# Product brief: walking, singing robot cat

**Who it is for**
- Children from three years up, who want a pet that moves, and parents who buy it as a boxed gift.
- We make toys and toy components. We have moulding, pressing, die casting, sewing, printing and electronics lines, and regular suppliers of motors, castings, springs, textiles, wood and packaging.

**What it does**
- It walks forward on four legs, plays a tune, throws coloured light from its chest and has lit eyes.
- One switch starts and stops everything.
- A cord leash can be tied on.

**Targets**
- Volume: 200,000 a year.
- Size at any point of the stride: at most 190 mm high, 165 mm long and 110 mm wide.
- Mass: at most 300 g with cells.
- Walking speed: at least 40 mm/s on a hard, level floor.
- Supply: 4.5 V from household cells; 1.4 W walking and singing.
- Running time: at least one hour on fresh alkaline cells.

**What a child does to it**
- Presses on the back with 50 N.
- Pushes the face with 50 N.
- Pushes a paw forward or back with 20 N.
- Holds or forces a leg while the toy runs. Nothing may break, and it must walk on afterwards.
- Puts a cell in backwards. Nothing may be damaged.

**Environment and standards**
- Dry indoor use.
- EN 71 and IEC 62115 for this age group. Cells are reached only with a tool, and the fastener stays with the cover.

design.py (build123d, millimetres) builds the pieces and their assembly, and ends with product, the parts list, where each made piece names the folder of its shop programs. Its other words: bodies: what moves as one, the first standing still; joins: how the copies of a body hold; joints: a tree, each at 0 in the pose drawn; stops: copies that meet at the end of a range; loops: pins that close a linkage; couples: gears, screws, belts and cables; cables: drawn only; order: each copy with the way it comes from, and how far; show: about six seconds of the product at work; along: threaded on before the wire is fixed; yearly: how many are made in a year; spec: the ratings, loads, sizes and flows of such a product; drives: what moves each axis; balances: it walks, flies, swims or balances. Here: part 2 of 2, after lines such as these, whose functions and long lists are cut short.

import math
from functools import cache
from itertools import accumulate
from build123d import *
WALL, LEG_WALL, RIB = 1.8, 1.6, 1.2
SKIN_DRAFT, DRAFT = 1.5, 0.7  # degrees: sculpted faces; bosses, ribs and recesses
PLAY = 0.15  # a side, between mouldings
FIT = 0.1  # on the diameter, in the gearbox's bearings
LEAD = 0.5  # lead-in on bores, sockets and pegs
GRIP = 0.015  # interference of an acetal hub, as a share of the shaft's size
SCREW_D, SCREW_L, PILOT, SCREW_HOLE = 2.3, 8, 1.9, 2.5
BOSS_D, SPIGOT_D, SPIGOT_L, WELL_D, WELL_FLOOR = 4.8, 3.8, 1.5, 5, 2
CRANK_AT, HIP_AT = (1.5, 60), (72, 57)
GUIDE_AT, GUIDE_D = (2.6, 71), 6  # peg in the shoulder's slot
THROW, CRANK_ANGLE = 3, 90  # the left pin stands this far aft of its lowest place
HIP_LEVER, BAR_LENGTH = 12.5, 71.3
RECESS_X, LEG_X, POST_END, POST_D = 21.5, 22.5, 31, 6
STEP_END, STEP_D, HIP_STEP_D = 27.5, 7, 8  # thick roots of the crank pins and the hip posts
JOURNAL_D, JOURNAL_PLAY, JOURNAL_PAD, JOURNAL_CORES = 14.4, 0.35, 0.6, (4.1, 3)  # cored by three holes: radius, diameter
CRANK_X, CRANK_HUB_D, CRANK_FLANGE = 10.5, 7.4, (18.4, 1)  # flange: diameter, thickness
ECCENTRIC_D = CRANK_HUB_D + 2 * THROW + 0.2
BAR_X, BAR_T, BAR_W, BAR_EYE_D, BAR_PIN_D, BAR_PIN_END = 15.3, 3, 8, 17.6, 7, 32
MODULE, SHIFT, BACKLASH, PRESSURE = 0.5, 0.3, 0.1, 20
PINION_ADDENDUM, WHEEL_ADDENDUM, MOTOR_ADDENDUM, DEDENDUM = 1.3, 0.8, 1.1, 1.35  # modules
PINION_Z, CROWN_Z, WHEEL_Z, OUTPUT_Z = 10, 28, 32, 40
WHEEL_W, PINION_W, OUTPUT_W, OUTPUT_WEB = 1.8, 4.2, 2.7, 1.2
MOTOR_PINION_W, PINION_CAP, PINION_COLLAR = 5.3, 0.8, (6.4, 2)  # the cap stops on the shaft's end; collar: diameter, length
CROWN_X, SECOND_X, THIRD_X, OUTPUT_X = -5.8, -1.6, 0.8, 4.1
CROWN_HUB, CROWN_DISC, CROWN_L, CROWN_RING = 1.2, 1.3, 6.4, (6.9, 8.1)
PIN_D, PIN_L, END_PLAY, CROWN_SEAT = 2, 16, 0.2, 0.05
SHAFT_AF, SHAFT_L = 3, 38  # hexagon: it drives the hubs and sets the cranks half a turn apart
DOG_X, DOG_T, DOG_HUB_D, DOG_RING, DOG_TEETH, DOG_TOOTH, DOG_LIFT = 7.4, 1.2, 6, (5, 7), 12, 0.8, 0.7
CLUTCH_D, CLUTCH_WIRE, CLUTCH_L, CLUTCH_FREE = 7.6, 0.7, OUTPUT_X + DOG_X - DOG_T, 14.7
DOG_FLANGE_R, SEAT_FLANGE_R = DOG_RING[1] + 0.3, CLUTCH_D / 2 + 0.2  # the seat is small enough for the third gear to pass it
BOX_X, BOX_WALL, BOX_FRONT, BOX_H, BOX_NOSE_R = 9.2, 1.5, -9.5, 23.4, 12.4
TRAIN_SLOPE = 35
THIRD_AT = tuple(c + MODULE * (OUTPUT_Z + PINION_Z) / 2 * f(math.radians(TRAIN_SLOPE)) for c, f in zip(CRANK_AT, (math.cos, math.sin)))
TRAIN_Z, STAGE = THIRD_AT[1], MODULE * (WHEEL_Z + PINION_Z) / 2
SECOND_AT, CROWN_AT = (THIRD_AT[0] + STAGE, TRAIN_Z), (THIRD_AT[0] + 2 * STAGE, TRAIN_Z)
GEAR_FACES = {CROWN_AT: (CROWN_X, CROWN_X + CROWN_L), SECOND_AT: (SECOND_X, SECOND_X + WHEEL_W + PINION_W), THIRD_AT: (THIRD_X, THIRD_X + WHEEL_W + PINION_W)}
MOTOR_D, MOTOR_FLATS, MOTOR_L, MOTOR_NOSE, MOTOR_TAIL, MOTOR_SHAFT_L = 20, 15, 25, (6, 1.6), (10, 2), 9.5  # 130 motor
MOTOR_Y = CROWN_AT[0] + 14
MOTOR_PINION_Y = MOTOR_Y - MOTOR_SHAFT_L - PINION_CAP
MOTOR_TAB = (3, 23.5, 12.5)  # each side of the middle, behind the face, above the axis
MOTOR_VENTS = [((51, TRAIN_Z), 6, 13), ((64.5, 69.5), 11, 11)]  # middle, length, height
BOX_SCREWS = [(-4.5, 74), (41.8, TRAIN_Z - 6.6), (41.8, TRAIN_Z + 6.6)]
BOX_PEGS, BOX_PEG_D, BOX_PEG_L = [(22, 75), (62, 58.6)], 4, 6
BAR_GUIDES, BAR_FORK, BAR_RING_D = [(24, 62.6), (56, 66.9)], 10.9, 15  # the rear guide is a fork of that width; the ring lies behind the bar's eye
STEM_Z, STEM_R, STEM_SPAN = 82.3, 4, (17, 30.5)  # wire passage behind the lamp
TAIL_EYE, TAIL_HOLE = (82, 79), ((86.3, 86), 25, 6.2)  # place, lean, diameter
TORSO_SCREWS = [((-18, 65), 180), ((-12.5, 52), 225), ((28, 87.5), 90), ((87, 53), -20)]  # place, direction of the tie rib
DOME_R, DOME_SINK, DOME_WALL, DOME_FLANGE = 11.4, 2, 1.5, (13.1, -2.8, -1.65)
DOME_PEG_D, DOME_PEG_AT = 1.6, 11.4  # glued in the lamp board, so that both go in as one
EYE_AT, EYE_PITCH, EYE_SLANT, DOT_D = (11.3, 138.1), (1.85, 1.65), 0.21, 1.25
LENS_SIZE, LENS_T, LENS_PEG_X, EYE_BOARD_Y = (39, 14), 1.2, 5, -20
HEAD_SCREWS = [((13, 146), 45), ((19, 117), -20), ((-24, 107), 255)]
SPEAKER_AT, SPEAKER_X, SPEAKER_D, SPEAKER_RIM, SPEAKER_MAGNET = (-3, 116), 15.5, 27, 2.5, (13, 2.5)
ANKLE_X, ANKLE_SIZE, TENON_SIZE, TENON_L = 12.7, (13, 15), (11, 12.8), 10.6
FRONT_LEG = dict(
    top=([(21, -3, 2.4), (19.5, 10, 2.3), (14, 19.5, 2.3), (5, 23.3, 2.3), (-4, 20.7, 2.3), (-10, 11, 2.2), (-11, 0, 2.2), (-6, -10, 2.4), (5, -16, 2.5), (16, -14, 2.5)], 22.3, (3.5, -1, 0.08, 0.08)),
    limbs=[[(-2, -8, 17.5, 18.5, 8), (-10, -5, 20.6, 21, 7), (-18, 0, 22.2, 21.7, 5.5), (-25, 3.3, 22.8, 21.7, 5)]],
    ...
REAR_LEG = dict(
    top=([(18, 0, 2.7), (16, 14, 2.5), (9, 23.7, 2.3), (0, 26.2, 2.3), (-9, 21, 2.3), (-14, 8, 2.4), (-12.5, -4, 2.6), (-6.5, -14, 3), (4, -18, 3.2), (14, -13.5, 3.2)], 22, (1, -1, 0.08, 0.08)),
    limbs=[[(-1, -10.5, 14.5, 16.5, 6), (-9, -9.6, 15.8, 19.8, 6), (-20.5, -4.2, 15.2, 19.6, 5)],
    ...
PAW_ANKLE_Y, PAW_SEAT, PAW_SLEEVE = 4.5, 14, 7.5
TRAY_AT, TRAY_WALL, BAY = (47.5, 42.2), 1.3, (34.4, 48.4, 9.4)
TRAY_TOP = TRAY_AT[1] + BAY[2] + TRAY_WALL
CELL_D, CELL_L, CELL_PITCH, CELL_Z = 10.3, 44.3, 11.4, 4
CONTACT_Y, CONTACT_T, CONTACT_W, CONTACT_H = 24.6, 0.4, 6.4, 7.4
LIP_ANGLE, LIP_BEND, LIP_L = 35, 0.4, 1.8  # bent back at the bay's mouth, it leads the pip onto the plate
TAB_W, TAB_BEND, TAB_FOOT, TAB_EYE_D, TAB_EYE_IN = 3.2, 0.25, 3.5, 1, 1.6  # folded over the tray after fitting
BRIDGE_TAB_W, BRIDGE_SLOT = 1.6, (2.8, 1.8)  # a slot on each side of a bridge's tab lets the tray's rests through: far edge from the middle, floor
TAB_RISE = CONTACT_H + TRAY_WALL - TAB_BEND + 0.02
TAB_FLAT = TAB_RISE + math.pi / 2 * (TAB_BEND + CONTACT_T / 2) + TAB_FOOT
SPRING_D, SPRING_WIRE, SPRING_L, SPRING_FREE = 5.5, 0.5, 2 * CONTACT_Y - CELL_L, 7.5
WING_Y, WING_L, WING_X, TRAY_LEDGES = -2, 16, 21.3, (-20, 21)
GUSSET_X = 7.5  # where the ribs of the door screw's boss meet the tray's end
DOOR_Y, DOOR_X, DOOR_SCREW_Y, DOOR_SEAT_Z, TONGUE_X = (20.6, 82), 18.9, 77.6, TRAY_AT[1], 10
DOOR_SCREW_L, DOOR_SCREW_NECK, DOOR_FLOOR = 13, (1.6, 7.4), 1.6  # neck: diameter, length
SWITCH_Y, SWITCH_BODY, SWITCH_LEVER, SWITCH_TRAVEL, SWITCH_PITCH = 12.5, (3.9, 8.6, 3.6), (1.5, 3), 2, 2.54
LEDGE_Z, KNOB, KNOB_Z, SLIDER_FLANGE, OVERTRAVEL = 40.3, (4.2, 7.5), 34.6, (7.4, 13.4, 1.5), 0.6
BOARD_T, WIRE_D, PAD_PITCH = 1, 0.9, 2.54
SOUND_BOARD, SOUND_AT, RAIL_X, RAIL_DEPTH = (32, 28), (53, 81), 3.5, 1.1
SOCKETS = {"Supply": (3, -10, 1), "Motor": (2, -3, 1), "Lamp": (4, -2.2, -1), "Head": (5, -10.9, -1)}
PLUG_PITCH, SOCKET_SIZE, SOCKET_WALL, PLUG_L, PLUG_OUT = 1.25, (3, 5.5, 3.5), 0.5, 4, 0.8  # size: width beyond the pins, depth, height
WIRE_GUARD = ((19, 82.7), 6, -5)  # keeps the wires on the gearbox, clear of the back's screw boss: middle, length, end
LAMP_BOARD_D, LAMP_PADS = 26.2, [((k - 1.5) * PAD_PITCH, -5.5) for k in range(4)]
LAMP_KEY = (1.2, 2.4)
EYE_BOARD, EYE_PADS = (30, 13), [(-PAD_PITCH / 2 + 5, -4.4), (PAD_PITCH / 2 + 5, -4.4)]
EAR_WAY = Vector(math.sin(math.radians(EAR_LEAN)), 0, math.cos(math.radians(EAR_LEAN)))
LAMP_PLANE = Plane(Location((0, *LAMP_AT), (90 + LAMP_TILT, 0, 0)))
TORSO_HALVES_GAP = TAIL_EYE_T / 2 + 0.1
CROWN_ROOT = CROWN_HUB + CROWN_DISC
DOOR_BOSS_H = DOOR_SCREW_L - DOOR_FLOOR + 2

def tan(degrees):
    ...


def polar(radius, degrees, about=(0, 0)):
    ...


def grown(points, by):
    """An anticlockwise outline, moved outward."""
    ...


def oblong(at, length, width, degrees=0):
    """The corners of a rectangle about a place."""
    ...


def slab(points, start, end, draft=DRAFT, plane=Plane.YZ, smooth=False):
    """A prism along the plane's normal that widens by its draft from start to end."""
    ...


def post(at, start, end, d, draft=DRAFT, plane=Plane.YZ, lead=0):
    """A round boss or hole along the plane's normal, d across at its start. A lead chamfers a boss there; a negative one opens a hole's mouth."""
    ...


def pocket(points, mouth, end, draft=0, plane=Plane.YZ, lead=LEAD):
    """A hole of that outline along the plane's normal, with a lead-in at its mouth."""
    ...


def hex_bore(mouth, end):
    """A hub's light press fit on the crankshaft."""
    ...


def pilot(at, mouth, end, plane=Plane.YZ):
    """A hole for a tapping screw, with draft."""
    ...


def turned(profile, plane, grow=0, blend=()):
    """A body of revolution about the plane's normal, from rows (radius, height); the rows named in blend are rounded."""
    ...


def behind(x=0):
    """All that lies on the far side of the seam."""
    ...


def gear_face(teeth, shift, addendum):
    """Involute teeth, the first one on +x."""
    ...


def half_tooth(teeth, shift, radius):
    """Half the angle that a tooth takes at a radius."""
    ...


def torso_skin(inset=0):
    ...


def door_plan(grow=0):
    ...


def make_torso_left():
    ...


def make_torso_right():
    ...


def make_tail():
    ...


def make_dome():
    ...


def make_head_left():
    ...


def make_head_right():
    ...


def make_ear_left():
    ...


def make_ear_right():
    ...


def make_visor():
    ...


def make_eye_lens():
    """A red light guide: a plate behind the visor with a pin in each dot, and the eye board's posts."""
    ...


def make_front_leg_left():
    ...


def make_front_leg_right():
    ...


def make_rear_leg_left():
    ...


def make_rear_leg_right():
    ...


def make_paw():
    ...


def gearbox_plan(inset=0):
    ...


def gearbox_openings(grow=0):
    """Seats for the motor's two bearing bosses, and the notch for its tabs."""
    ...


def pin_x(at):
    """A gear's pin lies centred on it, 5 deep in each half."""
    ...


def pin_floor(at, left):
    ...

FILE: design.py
def gearbox_half(left):
    floor, rest = BOX_X - BOX_WALL, BAR_X - 0.3
    with BuildPart() as half:
        extrude(gearbox_plan(), amount=BOX_X, taper=DRAFT)
        extrude(gearbox_plan(BOX_WALL), amount=floor, taper=DRAFT, mode=Mode.SUBTRACT)
        add(slab(oblong((MOTOR_Y - 0.2 - RIB / 2, TRAIN_Z), RIB, BOX_H - BOX_WALL), 0, floor + 0.5))
        add([*gearbox_openings(), *[slab(oblong(*vent), floor - 0.1, BOX_X, 0) for vent in MOTOR_VENTS]], mode=Mode.SUBTRACT)
        # A boss up to each face of each gear, bored for its pin; the bearing for the hub of the dog or of the spring seat
        for at, (low, high) in GEAR_FACES.items():
            lean = END_PLAY - CROWN_SEAT if at == CROWN_AT else 0  # the mesh presses the crown gear to the right, so it is seated there
            face, end = high + END_PLAY + lean if left else -low + END_PLAY - lean, pin_floor(at, left)
            add(post(at, face, floor + 0.5, 3.7, 0.5))
            if end + RIB > BOX_X:
                add(post(at, end + RIB, floor + 0.5, PIN_D + 2 * RIB))
            add(post(at, face, end, PIN_D + FIT, -0.5, lead=-0.4), mode=Mode.SUBTRACT)
        add(post(CRANK_AT, CRANK_X - 0.3, DOG_X + PLAY, DOG_HUB_D + 3))
        add(post(CRANK_AT, DOG_X + PLAY, CRANK_X, DOG_HUB_D + FIT, 0, lead=-0.3), mode=Mode.SUBTRACT)
        # The left half's screw bosses reach across into sockets of the right half
        for at in BOX_SCREWS:
            if left:
                add(post(at, -floor, floor + 0.5, BOSS_D - 0.2, 0.6, lead=0.4))
                add(pilot(at, -floor, 1), mode=Mode.SUBTRACT)
            else:
                add(post(at, floor - 1.5, floor + 0.5, BOSS_D + 2.6, 0))
                add([post(at, floor - 1.5, floor, BOSS_D - 0.05, 0, lead=-LEAD), post(at, floor, BOX_X, SCREW_HOLE, 0)], mode=Mode.SUBTRACT)
        # Pegs into the torso
        add([post(at, BOX_X + BOX_PEG_L, floor + 0.5, BOX_PEG_D - 0.1, 0.5, lead=LEAD) for at in BOX_PEGS])
        # The side bar lies on a ring, which keeps its eye against the crank's flange, on a fin, and in a fork
        front, rear = BAR_GUIDES
        add(post(CRANK_AT, rest, floor + 0.5, BAR_RING_D + 2) - post(CRANK_AT, rest, floor, BAR_RING_D, -DRAFT))
        add(slab(oblong(front, RIB, BAR_W), rest, floor + 0.5))
        add(slab(oblong(rear, RIB, BAR_FORK + 3.2), BAR_X + BAR_T, floor + 0.5) - pocket(oblong(rear, 4, BAR_FORK), BAR_X + BAR_T, rest, DRAFT))
        if not left:
            mirror(about=Plane.YZ, mode=Mode.REPLACE)
    return half.part


def make_gearbox_left():
    return gearbox_half(True)


def make_gearbox_right():
    return gearbox_half(False)


def make_motor_pinion():
    """Pressed home on the motor's knurl; the plain collar takes the gate and keeps the hub from splitting."""
    collar_d, collar_l = PINION_COLLAR
    with BuildPart() as pinion:
        extrude(gear_face(PINION_Z, SHIFT, MOTOR_ADDENDUM), amount=MOTOR_PINION_W, dir=(0, 0, 1))
        with BuildSketch(Plane.XY.offset(MOTOR_PINION_W)):
            Circle(collar_d / 2)
        extrude(amount=collar_l)
        add(post((0, 0), MOTOR_PINION_W + collar_l, PINION_CAP, PIN_D * (1 - GRIP), 0, Plane.XY, -0.4), mode=Mode.SUBTRACT)
    return pinion.part


def crown_section(radius):
    """A crown tooth across one radius: the rack that the motor's pinion rolls on there."""
    rolling = radius * PINION_Z / CROWN_Z
    slope = math.tan(math.acos(min(MODULE * PINION_Z / 2 * math.cos(math.radians(PRESSURE)) / rolling, 1)))
    half = math.pi * radius / CROWN_Z - rolling * math.radians(half_tooth(PINION_Z, SHIFT, rolling)) - BACKLASH / 4
    level = -CROWN_X - rolling
    widths = [(z, max(half - (z - level) * slope, 0.07)) for z in (CROWN_ROOT - 0.1, CROWN_ROOT + 2.1 * MODULE)]
    return Wire.make_polygon([(radius, way * w, z) for way, order in ((1, widths), (-1, widths[::-1])) for z, w in order])


def make_crown_gear():
    with BuildPart() as gear:
        Cylinder(2.1, CROWN_HUB, align=(Align.CENTER, Align.CENTER, Align.MIN))
        with BuildSketch(Plane.XY.offset(CROWN_HUB)):
            Circle(CROWN_RING[1] + 0.05)
        extrude(amount=CROWN_DISC)
        with PolarLocations(0, CROWN_Z):
            add(Solid.make_loft([crown_section(r) for r in CROWN_RING], ruled=True))
        extrude(Pos(0, 0, CROWN_ROOT) * gear_face(PINION_Z, SHIFT, PINION_ADDENDUM), amount=CROWN_L - CROWN_ROOT, dir=(0, 0, 1))
        add(post((0, 0), CROWN_L, 0, PIN_D + FIT, 0, Plane.XY, -0.3), mode=Mode.SUBTRACT)
    return gear.part


def make_compound_gear():
    with BuildPart() as gear:
        extrude(gear_face(WHEEL_Z, -SHIFT, WHEEL_ADDENDUM), amount=WHEEL_W, dir=(0, 0, 1))
        extrude(gear_face(PINION_Z, SHIFT, PINION_ADDENDUM), amount=WHEEL_W + PINION_W, dir=(0, 0, 1))
        add(post((0, 0), WHEEL_W + PINION_W, 0, PIN_D + FIT, 0, Plane.XY, -0.3), mode=Mode.SUBTRACT)
    return gear.part


def dog_tooth(root):
    """A face tooth of the clutch; two rows of them seat on their flanks."""
    level = root + DOG_TOOTH - DOG_LIFT / 2
    sections = []
    for radius in DOG_RING:
        widths = [(z, radius * tan(90 / DOG_TEETH) + level - z - 0.01) for z in (root - 0.1, root + DOG_TOOTH)]
        sections.append(Wire.make_polygon([(radius, way * w, z) for way, order in ((1, widths), (-1, widths[::-1])) for z, w in order]))
    return Solid.make_loft(sections, ruled=True)


def make_output_gear():
    """Runs free on the dog's hub, and drives it through the face teeth in its pocket."""
    with BuildPart() as gear:
        extrude(gear_face(OUTPUT_Z, -SHIFT, WHEEL_ADDENDUM), amount=OUTPUT_W, dir=(0, 0, 1))
        add(post((0, 0), OUTPUT_WEB, OUTPUT_W, 2 * DOG_RING[1] + 2, 2, Plane.XY), mode=Mode.SUBTRACT)
        with PolarLocations(0, DOG_TEETH):
            add(dog_tooth(OUTPUT_WEB))
        add(post((0, 0), OUTPUT_WEB, 0, DOG_HUB_D + FIT, 0, Plane.XY, -0.3), mode=Mode.SUBTRACT)
    return gear.part


def shaft_sleeve(flange_r):
    """A flange on a hub. The hub's outer end runs in the gearbox's wall and stops the crank; its inner end meets the other sleeve in the middle."""
    journal = DOG_X - CRANK_X
    with BuildPart() as sleeve:
        with BuildSketch():
            Circle(flange_r)
        extrude(amount=DOG_T)
        add([post((0, 0), journal, DOG_T + OUTPUT_WEB + 2, DOG_HUB_D, 0, Plane.XY, 0.4), post((0, 0), DOG_X, DOG_T + OUTPUT_WEB + 2, DOG_HUB_D - 0.1, 0.6, Plane.XY, 0.3)])
        add([hex_bore(journal, DOG_T), hex_bore(DOG_X, DOG_T)], mode=Mode.SUBTRACT)
    return sleeve.part


def make_clutch_dog():
    """Fixed on the shaft; the spring presses the output gear into its teeth."""
    with BuildPart() as dog:
        add(shaft_sleeve(DOG_FLANGE_R))
        with PolarLocations(0, DOG_TEETH, 180 / DOG_TEETH):
            add(dog_tooth(DOG_T))
    return dog.part


def make_spring_seat():
    return shaft_sleeve(SEAT_FLANGE_R)


def coil(outer, wire_d, length):
    with BuildPart() as spring:
        with BuildSketch():
            Circle(outer / 2)
            Circle(outer / 2 - wire_d, mode=Mode.SUBTRACT)
        extrude(amount=length)
    return spring.part


def make_clutch_spring():
    return coil(CLUTCH_D, CLUTCH_WIRE, CLUTCH_L)


def make_crankshaft():
    with BuildPart() as shaft:
        with BuildSketch():
            RegularPolygon(SHAFT_AF / 2, 6, major_radius=False)
        extrude(amount=SHAFT_L / 2, both=True)
        add(turned(shaft_profile(), Plane.XY), mode=Mode.INTERSECT)
    return shaft.part


def shaft_profile():
    """Rows (radius, height) round the hexagon's corners, with both ends chamfered."""
    r, end = SHAFT_AF / math.sqrt(3) + 0.01, SHAFT_L / 2
    return [(0, -end), (r - LEAD, -end), (r, LEAD - end), (r, end - LEAD), (r - LEAD, end), (0, end)]


def make_crank():
    """From the shaft outward: hub, eccentric for the side bar, flange, journal in the torso's wall, and the leg's pin."""
    pin, (flange_d, flange_t) = (THROW, 0), CRANK_FLANGE
    eccentric, flange, face, step, end = (x - CRANK_X for x in (BAR_X - 0.1, BAR_X + BAR_T + 0.1, LEG_X - 0.1, STEP_END, POST_END))
    with BuildPart() as crank:
        with BuildSketch(Plane.XY.offset(flange)), Locations((THROW / 2, 0)):
            Circle(flange_d / 2)
        extrude(amount=flange_t)
        add([post(pin, eccentric, flange, ECCENTRIC_D - 0.05, 0.5, Plane.XY, 0.3), post((0, 0), face, flange, JOURNAL_D - 0.05, 0.5, Plane.XY, 0.4)])
        add(post(pin, eccentric, flange - 0.2, ECCENTRIC_D - 3, -1, Plane.XY) - behind(THROW), mode=Mode.SUBTRACT)
        add(post((0, 0), 0, flange, CRANK_HUB_D - 0.1, 0.5, Plane.XY, 0.3))
        add([post(pin, step, face, STEP_D - 0.1, 0.6, Plane.XY, LEAD), post(pin, end, step, POST_D - 0.1, 0.6, Plane.XY, 0.3)])
        add([post(polar(JOURNAL_CORES[0], 180 + 80 * k), face, flange + flange_t + 0.3, JOURNAL_CORES[1], -1, Plane.XY) for k in (-1, 0, 1)], mode=Mode.SUBTRACT)
        add([hex_bore(0, SHAFT_L / 2 - CRANK_X + 0.3), pilot(pin, end, face - 1, Plane.XY)], mode=Mode.SUBTRACT)
    return crank.part


def make_side_bar():
    pin, end = (BAR_LENGTH, 0), BAR_PIN_END - BAR_X
    with BuildPart() as bar:
        with BuildSketch() as plan:
            SlotCenterPoint((BAR_LENGTH / 2, 0), pin, BAR_W)
            Circle(BAR_EYE_D / 2)
            fillet(plan.vertices().filter_by(lambda v: 0 < v.X < BAR_EYE_D and abs(v.Y) > 1), 5)
        extrude(amount=BAR_T)
        add(post((0, 0), BAR_T, 0, ECCENTRIC_D + 0.2, 0, Plane.XY, -0.4), mode=Mode.SUBTRACT)
        add(post(pin, end, BAR_T, BAR_PIN_D - 0.2, 0.5, Plane.XY, 0.6))
        add([post(pin, end, end / 2 + 1, 3.2, -DRAFT, Plane.XY), post(pin, 0, end / 2 - 1, 3.2, -DRAFT, Plane.XY)], mode=Mode.SUBTRACT)
    return bar.part


# ---------------------------------------------------------------- Battery bay and switch

def contact_places():
    """(x, width, end of the bay) of the two bridges and the two terminals."""
    return [(way * x, width, way) for way in (1, -1) for x, width in ((CELL_PITCH / 2, CELL_PITCH + CONTACT_W), (-CELL_PITCH, CONTACT_W))]


def make_battery_tray():
    width, length, depth = BAY
    top, long, switch = depth + TRAY_WALL, 2 * (CONTACT_Y + CONTACT_T + TRAY_WALL), (0, SWITCH_Y - TRAY_AT[0])
    screw = (0, DOOR_SCREW_Y - TRAY_AT[0])
    with BuildPart() as tray:
        with BuildSketch():
            RectangleRounded(width + 2 * TRAY_WALL, long + 0.3, 1)
        extrude(amount=top, taper=DRAFT)
        chamfer(tray.edges().group_by(Axis.Z)[-1], 0.4)
        with BuildSketch(), Locations((0, WING_Y)):
            RectangleRounded(2 * WING_X, WING_L, 1)
        extrude(amount=TRAY_WALL)
        chamfer(tray.edges().filter_by(Axis.Y).filter_by(lambda e: abs(e.center().X) > WING_X - 0.1), 0.3)
        # Both ends are thicker at the mouth, behind the contacts' lips
        for way in (1, -1):
            add(slab([(way * (long / 2 + y), z) for y, z in ((-0.5, 0), (1.3, 0), (1.3, TRAY_WALL), (-0.5, 3.8))][::way], 2 - width / 2, width / 2 - 2, 0))
        # Boss for the door's screw behind: a flange, a rib and two gussets take the driver's torque
        add([post(screw, DOOR_BOSS_H, 0, BOSS_D + 0.8, plane=Plane.XY), slab(oblong((0, long / 2 + 1), RIB + 0.3, 3.6), 0, top - 0.5, -DRAFT, Plane.XY)])
        for way in (1, -1):
            a, b = Vector(way * GUSSET_X, long / 2 - 0.3), Vector(way * 1.5, screw[1] + 0.8)
            add(slab(oblong(((a.X + b.X) / 2, (a.Y + b.Y) / 2), (b - a).length, RIB + 0.2, math.degrees(math.atan2(b.Y - a.Y, b.X - a.X))), 0, top - 0.5, -DRAFT, Plane.XY))
        add(slab([(-GUSSET_X, long / 2), (GUSSET_X, long / 2), (1, screw[1] + 0.8), (-1, screw[1] + 0.8)], 0, TRAY_WALL, 0, Plane.XY))
        thread = DOOR_SCREW_NECK[1] - DOOR_FLOOR
        add([post(screw, 0, thread - 0.5, SCREW_HOLE + 0.3, -DRAFT, Plane.XY, -LEAD), pilot(screw, thread - 0.5, DOOR_BOSS_H - RIB, Plane.XY)], mode=Mode.SUBTRACT)
        # Box for the switch in front
        with BuildSketch():
            with Locations(switch):
                Rectangle(SWITCH_BODY[0] + 2 * RIB + 0.2, SWITCH_BODY[1] + 2 * RIB + 0.2)
            with Locations((0, -long / 2 - 1.2)):
                Rectangle(2.4, 4)
        extrude(amount=SWITCH_BODY[2] + RIB, taper=DRAFT)
        add([slab(oblong(switch, SWITCH_BODY[0] + 0.1, SWITCH_BODY[1] + 0.1), SWITCH_BODY[2], 0, plane=Plane.XY), slab(oblong(switch, 1.8, 7), 0, top, 0, Plane.XY)], mode=Mode.SUBTRACT)
        # Bay with ribs between the cells
        add(pocket(oblong((0, 0), width, length), 0, depth, DRAFT, Plane.XY, 0.4), mode=Mode.SUBTRACT)
        with BuildSketch(Plane.XY.offset(depth)), GridLocations(CELL_PITCH, 0, 2, 1):
            Rectangle(RIB, length - 8)
        extrude(amount=-2.8, taper=2)
        # Recesses for the contacts, ramps behind their lips, and slots for their tabs
        back, lip = CONTACT_Y + CONTACT_T, depth - CONTACT_H + 0.2
        for x, wide, way in contact_places():
            add(slab([(way * y, z) for y, z in ((back - 0.5, 0), (back + lip * tan(LIP_ANGLE), 0), (back, lip), (back - 0.5, lip))][::way], x - wide / 2 - PLAY, x + wide / 2 + PLAY, 0), mode=Mode.SUBTRACT)
            add([slab(oblong((x, way * (CONTACT_Y + CONTACT_T - 1)), wide + 2 * PLAY, 2.04), depth, 0, plane=Plane.XY),
                 slab(oblong((x, way * (CONTACT_Y + 0.1)), (BRIDGE_TAB_W if wide > CONTACT_W else TAB_W) + 0.4, 1), depth, top, 0, Plane.XY)], mode=Mode.SUBTRACT)
            if wide > CONTACT_W:  # rests in the bridge's slots, flush with the bay's end: they keep a reversed cell from tilting onto the plate
                near, (far, floor) = BRIDGE_TAB_W / 2, BRIDGE_SLOT
                add([slab(oblong((x + side * (near + far) / 2, way * (length / 2 + 0.65)), far - near - 4 * PLAY, 1.4), depth - CONTACT_H + floor + 0.2, depth + 0.3, plane=Plane.XY) for side in (1, -1)])
    return tray.part


def contact_plan(width):
    """Corners (x, y, radius) of a contact with its tab flat; y runs up into the tray from the lip's bend."""
    if width > CONTACT_W:
        tab, (far, floor) = BRIDGE_TAB_W / 2, BRIDGE_SLOT
        root = [(far, CONTACT_H, 0.5), (far, floor, 0.25), (tab, floor, 0.25), (tab, TAB_FLAT, 0)]
    else:
        root = [(TAB_W / 2, CONTACT_H, 0.25), (TAB_W / 2, TAB_FLAT, 0)]
    right = [(width / 2, 0, 0), (width / 2, CONTACT_H, 0.5), *root]
    return right + [(-x, y, r) for x, y, r in right[::-1]]


def contact_blank(width, eye):
    """As it leaves the die: the lip bent, the tab still straight."""
    corners, bend = contact_plan(width), Axis((0, 0, CONTACT_T + LIP_BEND), (-1, 0, 0))
    with BuildPart() as blank:
        with BuildSketch() as plan:
            Polygon(*[c[:2] for c in corners], align=None)
            for x, y, radius in corners:
                if radius:
                    fillet(plan.vertices().sort_by_distance((x, y, 0))[0], radius)
            if eye:
                with Locations((0, TAB_FLAT - TAB_EYE_IN)):
                    Circle(TAB_EYE_D / 2, mode=Mode.SUBTRACT)
        extrude(amount=CONTACT_T)
        edge = blank.faces().sort_by(Axis.Y)[0]
        revolve(edge, bend, LIP_ANGLE)
        extrude(edge.rotate(bend, LIP_ANGLE), LIP_L)
    return blank.part

def contact(width, eye):
    """A rigid plate, held by its folded tab; the coil springs give the contact force."""
    blank, fold, foot = contact_blank(width, eye), Axis((0, TAB_RISE, CONTACT_T + TAB_BEND), (1, 0, 0)), TAB_FLAT - TAB_FOOT
    with BuildPart() as plate:
        add(blank.split(Plane.XZ.offset(-TAB_RISE), Keep.TOP))
        revolve(plate.faces().sort_by(Axis.Y)[-1], fold, 90)
        add(blank.split(Plane.XZ.offset(-foot), Keep.BOTTOM).translate((0, TAB_RISE - foot, 0)).rotate(fold, 90))
    return plate.part


def make_bridge_contact():
    return contact(CELL_PITCH + CONTACT_W, False)


def make_terminal_contact():
    return contact(CONTACT_W, True)


def make_contact_spring():
    return coil(SPRING_D, SPRING_WIRE, SPRING_L)


TONGUE_Z = (LEDGE_Z + 0.3, TRAY_AT[1] - 0.2)
DOOR_HEAD_Z = DOOR_SEAT_Z - DOOR_FLOOR


def make_battery_door():
    screw, within = (0, DOOR_SCREW_Y), torso_skin(WALL / 2)
    with BuildPart() as door:
        add(torso_skin() & slab(door_plan(-0.3), 25, 50, 0, Plane.XY))
        add(torso_skin(WALL), mode=Mode.SUBTRACT)
        # Tongues over the belly's ledge, ribs under the cells, and the screw's well
        add(slab(oblong((TONGUE_X, DOOR_Y[0] + 1.45), 6, 1.8), TONGUE_Z[1], 34, plane=Plane.XY) & within)
        add(slab(oblong((TONGUE_X, DOOR_Y[0] - 0.5), 5.6, 3.4), *TONGUE_Z, 0, Plane.XY))
        for y in (-12, 12):
            add(slab(oblong((0, TRAY_AT[0] + y), 2 * CELL_PITCH + 5, RIB - 0.2), TRAY_AT[1] + CELL_Z - CELL_D / 2 - 0.2, 34, plane=Plane.XY) & within)
        add(post(screw, DOOR_SEAT_Z, 34, WELL_D + 2 * RIB, plane=Plane.XY) & within)
        add(behind(), mode=Mode.SUBTRACT)
        mirror(about=Plane.YZ)
        add([post(screw, DOOR_HEAD_Z, 30, WELL_D, plane=Plane.XY), post(screw, DOOR_HEAD_Z, DOOR_SEAT_Z, PILOT, 0, Plane.XY)], mode=Mode.SUBTRACT)
    return door.part


def make_switch_slider():
    width, length, thick = SLIDER_FLANGE
    with BuildPart() as slider:
        with BuildSketch():
            RectangleRounded(width, length, 1)
        extrude(amount=thick)
        with BuildSketch():
            RectangleRounded(*KNOB, 1.2)
        extrude(amount=KNOB_Z - LEDGE_Z, taper=1)
        fillet(slider.edges().group_by(Axis.Z)[0], 0.6)
        with BuildSketch(Plane.XY.offset(thick)):
            Rectangle(SWITCH_LEVER[0] + 0.25, SWITCH_LEVER[0] + 0.25)
        extrude(amount=-5.5, taper=0.5, mode=Mode.SUBTRACT)
    return slider.part


# ---------------------------------------------------------------- Boards

def make_sound_board():
    with BuildPart() as board:
        with BuildSketch():
            RectangleRounded(*SOUND_BOARD, 0.5)
        extrude(amount=BOARD_T)
    return board.part


def make_lamp_board():
    with BuildPart() as board:
        with BuildSketch():
            Circle(LAMP_BOARD_D / 2)
            with GridLocations(LAMP_BOARD_D, 0, 2, 1):
                RectangleRounded(2 * LAMP_KEY[0] + 0.6, LAMP_KEY[1] + 0.4, 0.5, mode=Mode.SUBTRACT)
            with GridLocations(0, 2 * DOME_PEG_AT, 1, 2):
                Circle(DOME_PEG_D / 2, mode=Mode.SUBTRACT)
        extrude(amount=BOARD_T)
    return board.part


def make_eye_board():
    with BuildPart() as board:
        with BuildSketch():
            Rectangle(*EYE_BOARD)
            Circle(SCREW_HOLE / 2, mode=Mode.SUBTRACT)
            with Locations((-LENS_PEG_X, 0)):
                Circle(1, mode=Mode.SUBTRACT)
        extrude(amount=BOARD_T)
    return board.part


# ---------------------------------------------------------------- Bought parts

ON_FLOOR = (Align.CENTER, Align.CENTER, Align.MIN)


def make_motor():
    """Can and end cap of a 130 motor; the shaft leaves along +z, the tabs stand along +y."""
    with BuildPart() as motor:
        with BuildSketch():
            Circle(MOTOR_D / 2)
            Rectangle(MOTOR_FLATS, MOTOR_D + 1, mode=Mode.INTERSECT)
        extrude(amount=-MOTOR_L)
        Cylinder(MOTOR_NOSE[0] / 2, MOTOR_NOSE[1], align=ON_FLOOR)
        with Locations((0, 0, -MOTOR_L - MOTOR_TAIL[1])):
            Cylinder(MOTOR_TAIL[0] / 2, MOTOR_TAIL[1], align=ON_FLOOR)
        with Locations(*[(way * MOTOR_TAB[0], MOTOR_TAB[2] - 2, -MOTOR_TAB[1]) for way in (1, -1)]):
            Box(1.6, 4, 0.4)
        Hole(PIN_D / 2 + 0.02)
    return motor.part


def make_motor_shaft():
    with BuildPart() as shaft:
        add(post((0, 0), MOTOR_SHAFT_L, -MOTOR_L - MOTOR_TAIL[1], PIN_D, 0, Plane.XY, 0.2))
    return shaft.part


def make_gear_pin():
    with BuildPart() as pin:
        Cylinder(PIN_D / 2, PIN_L, align=ON_FLOOR)
        chamfer(pin.edges().filter_by(GeomType.CIRCLE), 0.2)
    return pin.part


def tapping_screw(washer_d=0, neck=(), length=SCREW_L):
    rim = [(washer_d / 2, 0), (washer_d / 2, 0.6), (2.2, 0.7)] if washer_d else [(2.2, 0), (2.2, 1)]
    with BuildPart() as screw:
        with BuildSketch(Plane.XZ):
            Polygon((0, -length), (0.25, -length), (SCREW_D / 2, 0.8 * SCREW_D - length), *(neck or [(SCREW_D / 2, 0)]), *rim, (2.1, 1.3), (1.45, 1.9), (0, 1.9), align=None)
        revolve(axis=Axis.Z)
        with BuildSketch(Plane.XY.offset(1.9)):
            Rectangle(2.3, 0.55)
            Rectangle(0.55, 2.3)
        extrude(amount=-1, mode=Mode.SUBTRACT)
    return screw.part


def make_screw():
    return tapping_screw()


def make_door_screw():
    """Its thread is wider than the door's hole, so it stays in the door."""
    d, length = DOOR_SCREW_NECK
    return tapping_screw(neck=[(SCREW_D / 2, -length), (d / 2, -length), (d / 2, 0)], length=DOOR_SCREW_L)


def make_leg_screw():
    return tapping_screw(8)


def make_cell():
    with BuildPart() as cell:
        Cylinder(CELL_D / 2, CELL_L - 1.2, align=ON_FLOOR)
        chamfer(cell.edges().filter_by(GeomType.CIRCLE), 0.4)
        Cylinder(1.85, CELL_L, align=ON_FLOOR)
    return cell.part


def make_switch():
    with BuildPart() as switch:
        Box(*SWITCH_BODY, align=ON_FLOOR)
        with Locations((0, 0, SWITCH_BODY[2])), GridLocations(0, SWITCH_PITCH, 1, 3):
            Box(0.4, 0.7, 3.4, align=ON_FLOOR)
        Box(SWITCH_LEVER[0] + 0.1, SWITCH_LEVER[0] + SWITCH_TRAVEL, 1, align=ON_FLOOR, mode=Mode.SUBTRACT)
        with Locations((0, 0, 0.5)):
            Box(3.1, 4.2 + SWITCH_TRAVEL, 1.5, align=ON_FLOOR, mode=Mode.SUBTRACT)
    return switch.part


def make_switch_lever():
    with BuildPart() as lever:
        with Locations((0, 0, -SWITCH_LEVER[1])):
            Box(SWITCH_LEVER[0], SWITCH_LEVER[0], SWITCH_LEVER[1] + 1, align=ON_FLOOR)
        with Locations((0, 0, 0.55)):
            Box(3, 4, 1.4, align=ON_FLOOR)
    return lever.part


def plug_section(ways):
    """(x, z) of a plug: two ribs along its foot let it in one way up only."""
    half, low, high = ((ways - 1) * PLUG_PITCH + SOCKET_SIZE[0]) / 2 - SOCKET_WALL, SOCKET_WALL, SOCKET_SIZE[2] - SOCKET_WALL
    right = [(half, low), (half, low + 0.8), (half - 0.4, low + 0.8), (half - 0.4, high)]
    return right + [(-x, z) for x, z in right[::-1]]


def socket(name):
    """It stands on z = 0, with its mouth at y = 0, facing -y."""
    ways, (spare, depth, height) = SOCKETS[name][0], SOCKET_SIZE
    with BuildPart() as body:
        Box((ways - 1) * PLUG_PITCH + spare, depth, height, align=(Align.CENTER, Align.MIN, Align.MIN))
        add(pocket(plug_section(ways), 0, PLUG_OUT - PLUG_L, plane=Plane.XZ, lead=0.2), mode=Mode.SUBTRACT)
    return body.part


def plug(name):
    """Its friction lock is drawn as 0.02 a side of interference."""
    with BuildPart() as body:
        with BuildSketch(Plane.XZ.offset(PLUG_OUT)):
            Polygon(*grown(plug_section(SOCKETS[name][0]), 0.02), align=None)
        extrude(amount=-PLUG_L)
    return body.part


def make_supply_socket():
    return socket("Supply")


def make_supply_plug():
    return plug("Supply")


def make_motor_socket():
    return socket("Motor")


def make_motor_plug():
    return plug("Motor")


def make_lamp_socket():
    return socket("Lamp")


def make_lamp_plug():
    return plug("Lamp")


def make_head_socket():
    return socket("Head")


def make_head_plug():
    return plug("Head")


def make_speaker():
    """Its face lies on z = 0, the magnet behind it."""
    with BuildPart() as speaker:
        with BuildSketch(Plane.XZ):
            r, (magnet_d, magnet_h) = SPEAKER_D / 2, SPEAKER_MAGNET
            Polygon((0, 0.6), (4, 1.3), (r - 1.3, 0.4), (r - 1.3, 0), (r, 0), (r, SPEAKER_RIM), (magnet_d / 2, SPEAKER_RIM), (magnet_d / 2, SPEAKER_RIM + magnet_h), (0, SPEAKER_RIM + magnet_h), align=None)
        revolve(axis=Axis.Z)
    return speaker.part


# ---------------------------------------------------------------- The pose

def crank_pin(side):
    return polar(THROW, CRANK_ANGLE - 90 * side, CRANK_AT)


def front_swing(side):
    y, z = crank_pin(side)
    return math.degrees(math.atan2(y - GUIDE_AT[0], GUIDE_AT[1] - z))


def rear_swing(side):
    y, z = crank_pin(side)
    reach = math.dist((y, z), HIP_AT)
    return 90 - math.degrees(math.atan2(z - HIP_AT[1], HIP_AT[0] - y) + math.acos((HIP_LEVER ** 2 + reach ** 2 - BAR_LENGTH ** 2) / (2 * HIP_LEVER * reach)))


def hip_pin(side):
    return polar(HIP_LEVER, 90 + rear_swing(side), HIP_AT)


def across(x, at, side=1, degrees=0):
    """A place whose z axis points along x (side 1) or against it, with its x axis at that angle in side view."""
    return Plane((x, *at), x_dir=(0, *polar(1, degrees)), z_dir=(side, 0, 0)).location


def leg_place(front, side):
    return Location((side * LEG_X, *(crank_pin(side) if front else HIP_AT)), ((front_swing if front else rear_swing)(side), 0, 0))


def paw_place(front, side):
    leg = FRONT_LEG if front else REAR_LEG
    return leg_place(front, side) * Pos(side * ANKLE_X, leg["ankle_y"] - PAW_ANKLE_Y, -leg["length"])


def bar_place(side):
    (y0, z0), (y1, z1) = crank_pin(side), hip_pin(side)
    return across(side * BAR_X, (y0, z0), side, math.degrees(math.atan2(z1 - z0, y1 - y0)))


def meshed(angle, teeth, toward):
    """The angle of a pinion that meshes with a wheel at that angle."""
    return toward + 180 + ((toward - angle) * teeth + 180) / PINION_Z


THIRD_ANGLE = meshed(0, OUTPUT_Z, TRAIN_SLOPE)
SECOND_ANGLE = meshed(THIRD_ANGLE, WHEEL_Z, 0)
CROWN_ANGLE = meshed(SECOND_ANGLE, WHEEL_Z, 0)
PINION_ANGLE = (CROWN_ANGLE * CROWN_Z + 180) / PINION_Z
SIDES, LEGS = (1, -1), [(True, 1), (True, -1), (False, 1), (False, -1)]
TRAY = Pos(0, *TRAY_AT)
MOTOR = Location((0, MOTOR_Y, TRAIN_Z), (90, 0, 0))
SOUND = Pos(0, *SOUND_AT)
LAMP = LAMP_PLANE.location * Pos(0, 0, DOME_FLANGE[1] - BOARD_T)
EYES = Location((0, EYE_BOARD_Y + BOARD_T, EYE_AT[1]), (90, 0, 0))
CELLS = [(CELL_PITCH, -1), (0, 1), (-CELL_PITCH, -1)]  # x, and the way its plus points along y
SEAM_SCREW_X = -SPIGOT_L - WELL_FLOOR
SLIDER_Y = SWITCH_Y - SWITCH_TRAVEL / 2  # switched on


def socket_place(name):
    _, x, way = SOCKETS[name]
    return SOUND * Location((x, way * SOUND_BOARD[1] / 2, BOARD_T), (0, 0, 90 + 90 * way))


def contact_place(x, way):
    return TRAY * Location((x, way * CONTACT_Y, BAY[2] - CONTACT_H), (0, 0, 90 + 90 * way)) * Rot(90, 0, 0)


if __name__ == "__main__":
    paw, crank, bar, compound, pin = make_paw(), make_crank(), make_side_bar(), make_compound_gear(), make_gear_pin()
    screw, leg_screw, cell, spring = make_screw(), make_leg_screw(), make_cell(), make_contact_spring()
    bridge, terminal = make_bridge_contact(), make_terminal_contact()
    assembly = Compound(children=[
        Location() * make_torso_left(),  # Torso left-1
        Location() * make_torso_right(),  # Torso right-1
        Location() * make_head_left(),  # Head left-1
        Location() * make_head_right(),  # Head right-1
        Location() * make_ear_left(),  # Ear left-1
        Location() * make_ear_right(),  # Ear right-1
        Location() * make_visor(),  # Visor-1
        Location() * make_eye_lens(),  # Eye lens-1
        Location() * make_tail(),  # Tail-1
        LAMP_PLANE.location * make_dome(),  # Dome-1
        leg_place(True, 1) * make_front_leg_left(),  # Front leg left-1
        leg_place(True, -1) * make_front_leg_right(),  # Front leg right-1
        leg_place(False, 1) * make_rear_leg_left(),  # Rear leg left-1
        leg_place(False, -1) * make_rear_leg_right(),  # Rear leg right-1
        *[paw_place(*leg) * paw for leg in LEGS],  # Paw
        *[across(side * POST_END, crank_pin(side) if front else HIP_AT, side) * leg_screw for front, side in LEGS],  # Leg screw
        Location() * make_gearbox_left(),  # Gearbox left-1
        Location() * make_gearbox_right(),  # Gearbox right-1
        MOTOR * make_motor(),  # Motor-1
        MOTOR * make_motor_shaft(),  # Motor shaft-1
        Plane((0, MOTOR_PINION_Y, TRAIN_Z), x_dir=(-1, 0, 0), z_dir=(0, 1, 0)).location * Rot(0, 0, PINION_ANGLE) * make_motor_pinion(),  # Motor pinion-1
        across(CROWN_X, CROWN_AT, 1, CROWN_ANGLE) * make_crown_gear(),  # Crown gear-1
        across(SECOND_X, SECOND_AT, 1, SECOND_ANGLE) * compound,  # Compound gear-1
        across(THIRD_X, THIRD_AT, 1, THIRD_ANGLE) * compound,  # Compound gear-2
        across(OUTPUT_X, CRANK_AT) * make_output_gear(),  # Output gear-1
        across(DOG_X, CRANK_AT, -1) * make_clutch_dog(),  # Clutch dog-1
        across(-DOG_X, CRANK_AT) * make_spring_seat(),  # Spring seat-1
        across(DOG_T - DOG_X, CRANK_AT) * make_clutch_spring(),  # Clutch spring-1
        *[across(pin_x(at) - PIN_L / 2, at) * pin for at in GEAR_FACES],  # Gear pin
        across(0, CRANK_AT) * make_crankshaft(),  # Crankshaft-1
        *[across(side * CRANK_X, CRANK_AT, side, CRANK_ANGLE - 90 * side) * crank for side in SIDES],  # Crank
        *[bar_place(side) * bar for side in SIDES],  # Side bar
        *[across(-BOX_X, at, -1) * screw for at in BOX_SCREWS],  # Gearbox screw
        *[across(SEAM_SCREW_X, at, -1) * screw for at, _ in TORSO_SCREWS],  # Torso screw
        across(SEAM_SCREW_X - TORSO_HALVES_GAP, TAIL_EYE, -1) * screw,  # Torso screw-5
        *[across(SEAM_SCREW_X, at, -1) * screw for at, _ in HEAD_SCREWS],  # Head screw
        EYES * Rot(180, 0, 0) * screw,  # Board screw-1
        Location((0, DOOR_SCREW_Y, DOOR_HEAD_Z), (180, 0, 0)) * make_door_screw(),  # Door screw-1
        TRAY * make_battery_tray(),  # Battery tray-1
        Location() * make_battery_door(),  # Battery door-1
        *[contact_place(x, way) * bridge for x, _, way in contact_places()[::2]],  # Bridge contact
        *[contact_place(x, way) * terminal for x, _, way in contact_places()[1::2]],  # Terminal contact
        *[TRAY * Location((x, -way * CONTACT_Y, CELL_Z), (-90 * way, 0, 0)) * spring for x, way in CELLS],  # Contact spring
        *[TRAY * Location((x, way * (CONTACT_Y - CELL_L), CELL_Z), (-90 * way, 0, 0)) * cell for x, way in CELLS],  # Cell
        Pos(0, SWITCH_Y, TRAY_AT[1]) * make_switch(),  # Switch-1
        Pos(0, SLIDER_Y, TRAY_AT[1]) * make_switch_lever(),  # Switch lever-1
        Pos(0, SLIDER_Y, LEDGE_Z + 0.15) * make_switch_slider(),  # Switch slider-1
        SOUND * make_sound_board(),  # Sound board-1
        socket_place("Supply") * make_supply_socket(),  # Supply socket-1
        socket_place("Supply") * make_supply_plug(),  # Supply plug-1
        socket_place("Motor") * make_motor_socket(),  # Motor socket-1
        socket_place("Motor") * make_motor_plug(),  # Motor plug-1
        socket_place("Lamp") * make_lamp_socket(),  # Lamp socket-1
        socket_place("Lamp") * make_lamp_plug(),  # Lamp plug-1
        socket_place("Head") * make_head_socket(),  # Head socket-1
        socket_place("Head") * make_head_plug(),  # Head plug-1
        LAMP * make_lamp_board(),  # Lamp board-1
        EYES * make_eye_board(),  # Eye board-1
        across(SPEAKER_X, SPEAKER_AT, -1) * make_speaker(),  # Speaker-1
    ])


# ---------------------------------------------------------------- The product

PINK, DEEP_PINK, IVORY, WHITE = "#efc6dc plastic", "#fa3c82 plastic", "#ece6d2 plastic", "white plastic"
X, Y, Z = Vector(1, 0, 0), Vector(0, 1, 0), Vector(0, 0, 1)
TAPPING = f"TAPPING {SCREW_D}x{SCREW_L}"
MOTOR_NAME, SWITCH_NAME = "130 brushed DC motor 3-6 V, knurled shaft, 8600 rpm and 0.6 A stalled at 4.5 V", "slide switch SS12D00, 0.5 A 50 V"
LEG_NAMES = ["front left leg", "front right leg", "rear left leg", "rear right leg"]
LEG_COPIES = ["Front leg left-1", "Front leg right-1", "Rear leg left-1", "Rear leg right-1"]


def made(name, material, finish):
    return {name: {"folder": name.lower().replace(" ", "_"), "material": material, "finish": finish}}


def copies(name, count):
    return [f"{name}-{k + 1}" for k in range(count)]


def hinge(name, on, moves, at, x=0, axis=X):
    return {"name": name, "type": "hinge", "on": on, "moves": moves, "at": [x, *at], "axis": axis}


def put(names, way=None, travel=40, **more):
    return {"put": [names] if isinstance(names, str) else names, **({"from": way, "travel": travel} if way else {}), **more}


def wire(colour, *points):
    return {"d": WIRE_D, "finish": f"{colour} plastic", "through": [["body", Vector(at), way] for at, way in points]}


def on_board(place, at, top=False):
    return (place * Pos(*at, BOARD_T * top)).position


def from_plug(name, k):
    """Where the wire of way k, counted from 0, leaves its plug."""
    ways, _, way = SOCKETS[name]
    return (socket_place(name) * Pos((k - (ways - 1) / 2) * PLUG_PITCH, -PLUG_OUT, SOCKET_SIZE[2] / 2)).position, Y * way


def forward(name, k, lane):
    """From a front plug along the gearbox's top, in one of eight lanes under the guard."""
    x, z = 3 - lane * 1.05, TRAIN_Z + BOX_H / 2 + 1.3
    return [from_plug(name, k), ((x, 28, z + 0.6), Vector(lane / 10, -1, -0.1)), ((x, WIRE_GUARD[0][0], z), -Y)]


def up_the_neck(k):
    x = -1.2 - (3 - k) * 1.05
    return [*forward("Head", 1 + k, 7 - k), ((x, 11, 81.5), Vector(0, -3, 1)), ((x, 2, 94), Z), ((x, 0, 104), Z)]


def over_the_tray(k):
    """From the supply plug down behind the gearbox and forward on the tray's right side."""
    start, lane = from_plug("Supply", k), -12.6 - 1.1 * k
    return [start, ((start[0].X, 75 - k, 79), -Z), ((lane, 75, 61), -Z), ((lane, 69, TRAY_TOP + 0.6), -Y), ((lane, 24, TRAY_TOP + 0.6), -Y)]


EYE_Y, SWITCH_PIN_Z = CONTACT_Y + CONTACT_T + TAB_BEND + TAB_FOOT - TAB_EYE_IN, TRAY_AT[1] + SWITCH_BODY[2] + 2.6
MOTOR_TAB_Y = MOTOR_Y + MOTOR_TAB[1]

product = {
    "name": "Walking singing robot cat",
    "yearly": 200000,
    "pieces": {
        **{k: v for name in ("Torso left", "Torso right", "Head left", "Head right", "Front leg left", "Front leg right", "Rear leg left", "Rear leg right",
                             "Paw", "Battery tray", "Battery door", "Switch slider") for k, v in made(name, "ABS", PINK).items()},
        **made("Ear left", "ABS", DEEP_PINK), **made("Ear right", "ABS", DEEP_PINK), **made("Tail", "TPE", DEEP_PINK),
        **made("Visor", "ABS", "black plastic"), **made("Eye lens", "PS", "#ff5a78 plastic"),  # the lens is tinted and lets the light through
        **made("Dome", "PC", "clear"),
        **made("Gearbox left", "ABS", IVORY), **made("Gearbox right", "ABS", IVORY),
        **{k: v for name in ("Motor pinion", "Crown gear", "Compound gear", "Output gear", "Clutch dog", "Spring seat", "Crank", "Side bar") for k, v in made(name, "acetal (POM)", WHITE).items()},
        **made("Crankshaft", "bolt steel 23MnB4", "nickel"), **made("Clutch spring", "spring steel", "steel"),
        **made("Bridge contact", "steel DC01", "nickel"), **made("Terminal contact", "steel DC01", "nickel"), **made("Contact spring", "spring steel", "nickel"),
        **made("Sound board", "FR4", "green"), **made("Lamp board", "FR4", "white"), **made("Eye board", "FR4", "green"),
        "Motor": {"bought": MOTOR_NAME, "material": "steel", "finish": "zinc steel", "grams": 14},
        "Motor shaft": {"bought": MOTOR_NAME, "material": "steel", "finish": "steel", "grams": 1},
        "Switch": {"bought": SWITCH_NAME, "material": "steel", "finish": "zinc steel", "grams": 0.3},
        "Switch lever": {"bought": SWITCH_NAME, "material": "PA6", "finish": "black plastic", "grams": 0.02},
        "Speaker": {"bought": "speaker 27 mm, 8 ohm 0.25 W", "material": "steel", "finish": "zinc steel", "grams": 4.5},
        "Cell": {"bought": "CELL AAA"},
        "Gear pin": {"bought": f"ISO2338 {PIN_D}x{PIN_L}"},
        **{name: {"bought": TAPPING} for name in ("Torso screw", "Head screw", "Gearbox screw", "Board screw")},
        "Door screw": {"bought": f"captive tapping screw {SCREW_D} x {DOOR_SCREW_L}, necked", "material": "steel", "finish": "zinc steel", "grams": 0.4,
                       "threads": [{"male": True, "d": SCREW_D, "pitch": -1, "from": [0, 0, -DOOR_SCREW_NECK[1]], "to": [0, 0, -DOOR_SCREW_L]}]},
        **{f"{name} {kind}": {"bought": f"keyed {kind} PicoBlade {series}, {ways} ways at {PLUG_PITCH}, 1 A", "material": "PA6", "finish": IVORY, "grams": round(0.03 * ways, 2)}
           for name, (ways, _, _) in SOCKETS.items() for kind, series in (("socket", 53048), ("plug", 51021))},
        "Leg screw": {"bought": f"washer-head tapping screw {SCREW_D} x {SCREW_L}, head 8", "material": "steel", "finish": "zinc steel", "grams": 0.5,
                      "threads": [{"male": True, "d": SCREW_D, "pitch": -1, "from": [0, 0, 0], "to": [0, 0, -SCREW_L]}]},
    },
    "bodies": {
        "body": ["Torso left-1"],
        # The output gear turns with the shaft only up to the clutch's torque; over it, it lifts and ratchets
        "crank": ["Crankshaft-1", "Output gear-1", "Clutch dog-1", "Clutch spring-1", "Spring seat-1", *copies("Crank", 2), *copies("Leg screw", 2)],
        "third gear": ["Compound gear-2"], "second gear": ["Compound gear-1"], "crown gear": ["Crown gear-1"],
        "rotor": ["Motor shaft-1", "Motor pinion-1"],
        **{name: [copy, paw] for name, copy, paw in zip(LEG_NAMES, LEG_COPIES, copies("Paw", 4))},
        "left bar": ["Side bar-1"], "right bar": ["Side bar-2"],
        "slider": ["Switch lever-1", "Switch slider-1"],
    },
    "joins": [
        *[[c, "Crankshaft-1", "press"] for c in ("Clutch dog-1", "Spring seat-1", *copies("Crank", 2))], ["Motor pinion-1", "Motor shaft-1", "press"],
        *[[paw, leg, "snap"] for paw, leg in zip(copies("Paw", 4), LEG_COPIES)],
        ["Ear left-1", "Head left-1", "glue"], ["Ear right-1", "Head right-1", "glue"], ["Eye lens-1", "Visor-1", "glue"], ["Speaker-1", "Head left-1", "glue"],
        ["Dome-1", "Lamp board-1", "glue"],
        *[join for name in SOCKETS for join in ([f"{name} socket-1", "Sound board-1", "solder"], [f"{name} plug-1", f"{name} socket-1", "press"])],
        *[[c, "Battery tray-1", "stake"] for c in copies("Bridge contact", 2) + copies("Terminal contact", 2)],
        *[[s, c, "solder"] for s, c in zip(copies("Contact spring", 3), ("Bridge contact-1", "Bridge contact-2", "Terminal contact-1"))],
    ],
    "joints": [
        hinge("walk", "body", "crank", CRANK_AT),
        hinge("third gear", "body", "third gear", THIRD_AT), hinge("second gear", "body", "second gear", SECOND_AT), hinge("crown gear", "body", "crown gear", CROWN_AT),
        hinge("motor", "body", "rotor", (MOTOR_Y, TRAIN_Z), axis=Y),
        hinge("left shoulder", "crank", "front left leg", crank_pin(1), LEG_X + 4), hinge("right shoulder", "crank", "front right leg", crank_pin(-1), -LEG_X - 4),
        hinge("left bar", "crank", "left bar", crank_pin(1), BAR_X + BAR_T / 2), hinge("right bar", "crank", "right bar", crank_pin(-1), -BAR_X - BAR_T / 2),
        hinge("left hip", "body", "rear left leg", HIP_AT, LEG_X + 4), hinge("right hip", "body", "rear right leg", HIP_AT, -LEG_X - 4),
        {"name": "switch", "type": "slide", "on": "body", "moves": "slider", "at": [0, SLIDER_Y, TRAY_AT[1]], "axis": Y, "range": [0, SWITCH_TRAVEL]},
    ],
    "stops": [{"joint": "switch", "at": at, "between": ["Switch lever-1", "Switch-1"]} for at in (0, SWITCH_TRAVEL)],
    "loops": [
        *[{"type": "slot", "between": [leg, "body"], "at": [side * (LEG_X + 3), *GUIDE_AT], "axis": X, "along": [0, *polar(1, 90 + front_swing(side))]} for leg, side in zip(LEG_NAMES, SIDES)],
        *[{"between": [bar, leg], "at": [side * (LEG_X + 3), *hip_pin(side)], "axis": X} for bar, leg, side in zip(("left bar", "right bar"), LEG_NAMES[2:], SIDES)],
    ],
    "couples": [
        {"follows": "third gear", "drive": "walk", "ratio": -OUTPUT_Z / PINION_Z, "between": ["Compound gear-2", "Output gear-1"]},
        {"follows": "second gear", "drive": "third gear", "ratio": -WHEEL_Z / PINION_Z, "between": ["Compound gear-1", "Compound gear-2"]},
        {"follows": "crown gear", "drive": "second gear", "ratio": -WHEEL_Z / PINION_Z, "between": ["Crown gear-1", "Compound gear-1"]},
        {"follows": "motor", "drive": "crown gear", "ratio": CROWN_Z / PINION_Z, "between": ["Motor pinion-1", "Crown gear-1"]},
    ],
    # 0.5 mN m at 6800 rpm through 114.7:1 at 60%; the clutch sets the peak. Two strides of 31 mm a turn give 60 mm/s less slip.
    "drives": [{"joint": "walk", "by": ["Motor-1", "Motor shaft-1"], "rated": 0.034, "peak": 0.1, "speed": 355}],
    "balances": True,

    # One rail: 4.5 V from three AAA cells, 0.3 A walking and singing, 0.8 A at the start; supply plug, three wires; a MOSFET blocks reversed cells.
    # The slide switch is the only stop. It carries 0.25 A at most: sound and lamps, through a 0.5 A resettable fuse, and the gate of the motor's MOSFET.
    # Motor: 0.18 A walking, 0.6 A stalled; its own resettable fuse (holds 0.2 A, trips by 0.4 A) and a 5 A MOSFET; motor plug, two wires.
    # Speaker: transistor on the sound board. Eyes: one output of the melody chip. Both by the head plug, four wires up the neck.
    # Chest lamps: three outputs of the chip; lamp plug, four wires. No brake, encoder or sensor.
    # Each unit comes with its lead soldered on and fixed beside the joint with hot melt, which is not drawn
    "cables": [
        wire("red", ((CELL_PITCH, TRAY_AT[0] - EYE_Y, TRAY_TOP), -Z), ((9.5, 16.5, 48.8), Vector(-1, -1, 0)), ((4, SWITCH_Y, SWITCH_PIN_Z), -X), ((0.2, SWITCH_Y, SWITCH_PIN_Z), -X)),
        *[wire(colour, *over_the_tray(k), ((-9.5 - k, y + 4, 50), Vector(1, -2, -1)), ((-4, y, SWITCH_PIN_Z), X), ((-0.2, y, SWITCH_PIN_Z), X))
          for k, (colour, y) in enumerate((("red", SWITCH_Y), ("orange", SWITCH_Y - SWITCH_PITCH)))],
        wire("black", from_plug("Supply", 2), ((-CELL_PITCH, 73, 79), -Z), ((-CELL_PITCH, TRAY_AT[0] + EYE_Y, TRAY_TOP + CONTACT_T), -Z)),
        *[wire(colour, from_plug("Motor", k), ((side * MOTOR_TAB[0], MOTOR_TAB_Y + 4.5, 83), Vector(0, 1, -2)), ((side * MOTOR_TAB[0], MOTOR_TAB_Y + 0.2, TRAIN_Z + MOTOR_TAB[2] - 0.2), -Y))
          for k, (colour, side) in enumerate((("red", 1), ("black", -1)))],
        *[wire(colour, *forward("Lamp", k, 3 - k), ((LAMP_PADS[k][0] / 2, -14, STEM_Z), -Y), ((LAMP_PADS[k][0] * 0.6, -24, STEM_Z), -Y), (on_board(LAMP, LAMP_PADS[k]), LAMP_PLANE.z_dir))
          for k, colour in enumerate(("red", "green", "blue", "white"))],
        *[wire(colour, *up_the_neck(k), ((at[0], -12, 132), Vector(0, -2, 1)), (on_board(EYES, at), -Y)) for k, (colour, at) in enumerate(zip(("orange", "black"), EYE_PADS))],
        *[wire("yellow", *up_the_neck(2 + k), ((SPEAKER_X - SPEAKER_RIM, SPEAKER_AT[0] + y, SPEAKER_AT[1] + 9.5), X)) for k, y in enumerate((-3, 4))],
    ],
    "order": [
        {"group": "motor", "steps": [put(["Motor-1", "Motor shaft-1"]), put("Motor pinion-1", -Y, 10)]},
        {"group": "crankshaft", "steps": [put("Crankshaft-1"), put("Clutch dog-1", X, 22), put("Output gear-1", -X, 28), put("Clutch spring-1", -X, 28), put("Spring seat-1", -X, 22)]},
        *[{"group": f"{name} crank", "steps": [put(f"Crank-{k}"), put(f"Side bar-{k}", -X * side, 20)]} for name, k, side in zip(("left", "right"), (1, 2), SIDES)],
        {"group": "gearbox", "steps": [  # greased
            put("Gearbox left-1"), put(copies("Gear pin", 3), -X, 25), put("@crankshaft", -X), put("Compound gear-2", -X, 25), put("Compound gear-1", -X, 25),
            put("@motor", -X, 25), put("Crown gear-1", -X, 25), put("Gearbox right-1", -X, 25), put(copies("Gearbox screw", 3), -X, 15),
            put("@left crank", X, 15), put("@right crank", -X, 15)]},
        {"group": "rear bridge", "steps": [put("Bridge contact-1"), put("Contact spring-1", -Y, 8)]},
        {"group": "front bridge", "steps": [put("Bridge contact-2"), put("Contact spring-2", Y, 8)]},
        {"group": "minus terminal", "steps": [put("Terminal contact-1"), put("Contact spring-3", -Y, 8)]},
        {"group": "tray", "steps": [
            put("Battery tray-1"), *[put(c, -Z, 18) for c in ("@rear bridge", "@front bridge", "@minus terminal", "Terminal contact-2")],
            put(["Switch-1", "Switch lever-1"], -Z, 12), put("Switch slider-1", -Z, 8)]},
        {"group": "face", "steps": [put("Visor-1"), put("Eye lens-1", Y, 25), put("Eye board-1", Y, 10), put("Board screw-1", Y, 12)]},
        {"group": "head", "steps": [
            put("Head left-1"), put("Speaker-1", -X), put("@face", -X), put("Head right-1", -X), put(copies("Head screw", 3), -X),
            put("Ear left-1", EAR_WAY), put("Ear right-1", Vector(-EAR_WAY.X, 0, EAR_WAY.Z))]},
        *[{"group": name, "steps": [put(copy), put(paw, Vector(0, *polar(1, (front_swing if front else rear_swing)(side) - 90)), 15)]}
          for name, copy, paw, (front, side) in zip(LEG_NAMES, LEG_COPIES, copies("Paw", 4), LEGS)],
        {"group": "lamp", "steps": [put("Lamp board-1"), put("Dome-1", LAMP_PLANE.z_dir, 12)]},
        {"group": "board", "steps": [put("Sound board-1"), put([f"{name} socket-1" for name in SOCKETS], Z, 8)]},
        put("Torso left-1"), put("@gearbox", -X, 50), put("@tray", -X), put("@board", -X), put("@lamp", -X, 25), put("@head", -X),
        *[put(f"{name} plug-1", path=[Y * way * PLUG_L, X * -30]) for name, (_, _, way) in reversed(SOCKETS.items())],
        put("Tail-1", -X, 12), put("Torso right-1", -X, 45), put(copies("Torso screw", 5), -X),
        *[put(f"@{name}", X * side, 20) for name, (_, side) in zip(LEG_NAMES, LEGS)],
        put(["Leg screw-1", "Leg screw-3"], X, 25), put(["Leg screw-2", "Leg screw-4"], -X, 25),
        put(copies("Cell", 3), -Z, 20),
        put("Battery door-1", Vector(0, 0.9, -0.43), 20, turn={"at": [0, DOOR_Y[0], 37], "axis": X, "angle": -15}), put("Door screw-1", -Z, 20),
    ],
    "show": [{"move": {"switch": SWITCH_TRAVEL}, "seconds": 0.3}, {"move": {"switch": 0}, "seconds": 0.3}, {"light": True, "seconds": 0.5}, {"move": {"walk": 1800}, "seconds": 5.1, "steady": True}],
    # The loads are a child's hand on the back, on the visor and on a paw.
    "spec": {"size": [80, 135, 170], "grams": 205, "volts": 4.5, "watts": 1.4,
             "loads": [{"on": "Torso left-1", "newtons": 50, "way": -Z, "at": [3, 40, 94.5]}, {"on": "Visor-1", "newtons": 50, "way": Y},
                       {"on": "Paw-1", "newtons": 20, "way": Y}, {"on": "Paw-3", "newtons": 20, "way": -Y}]},
}
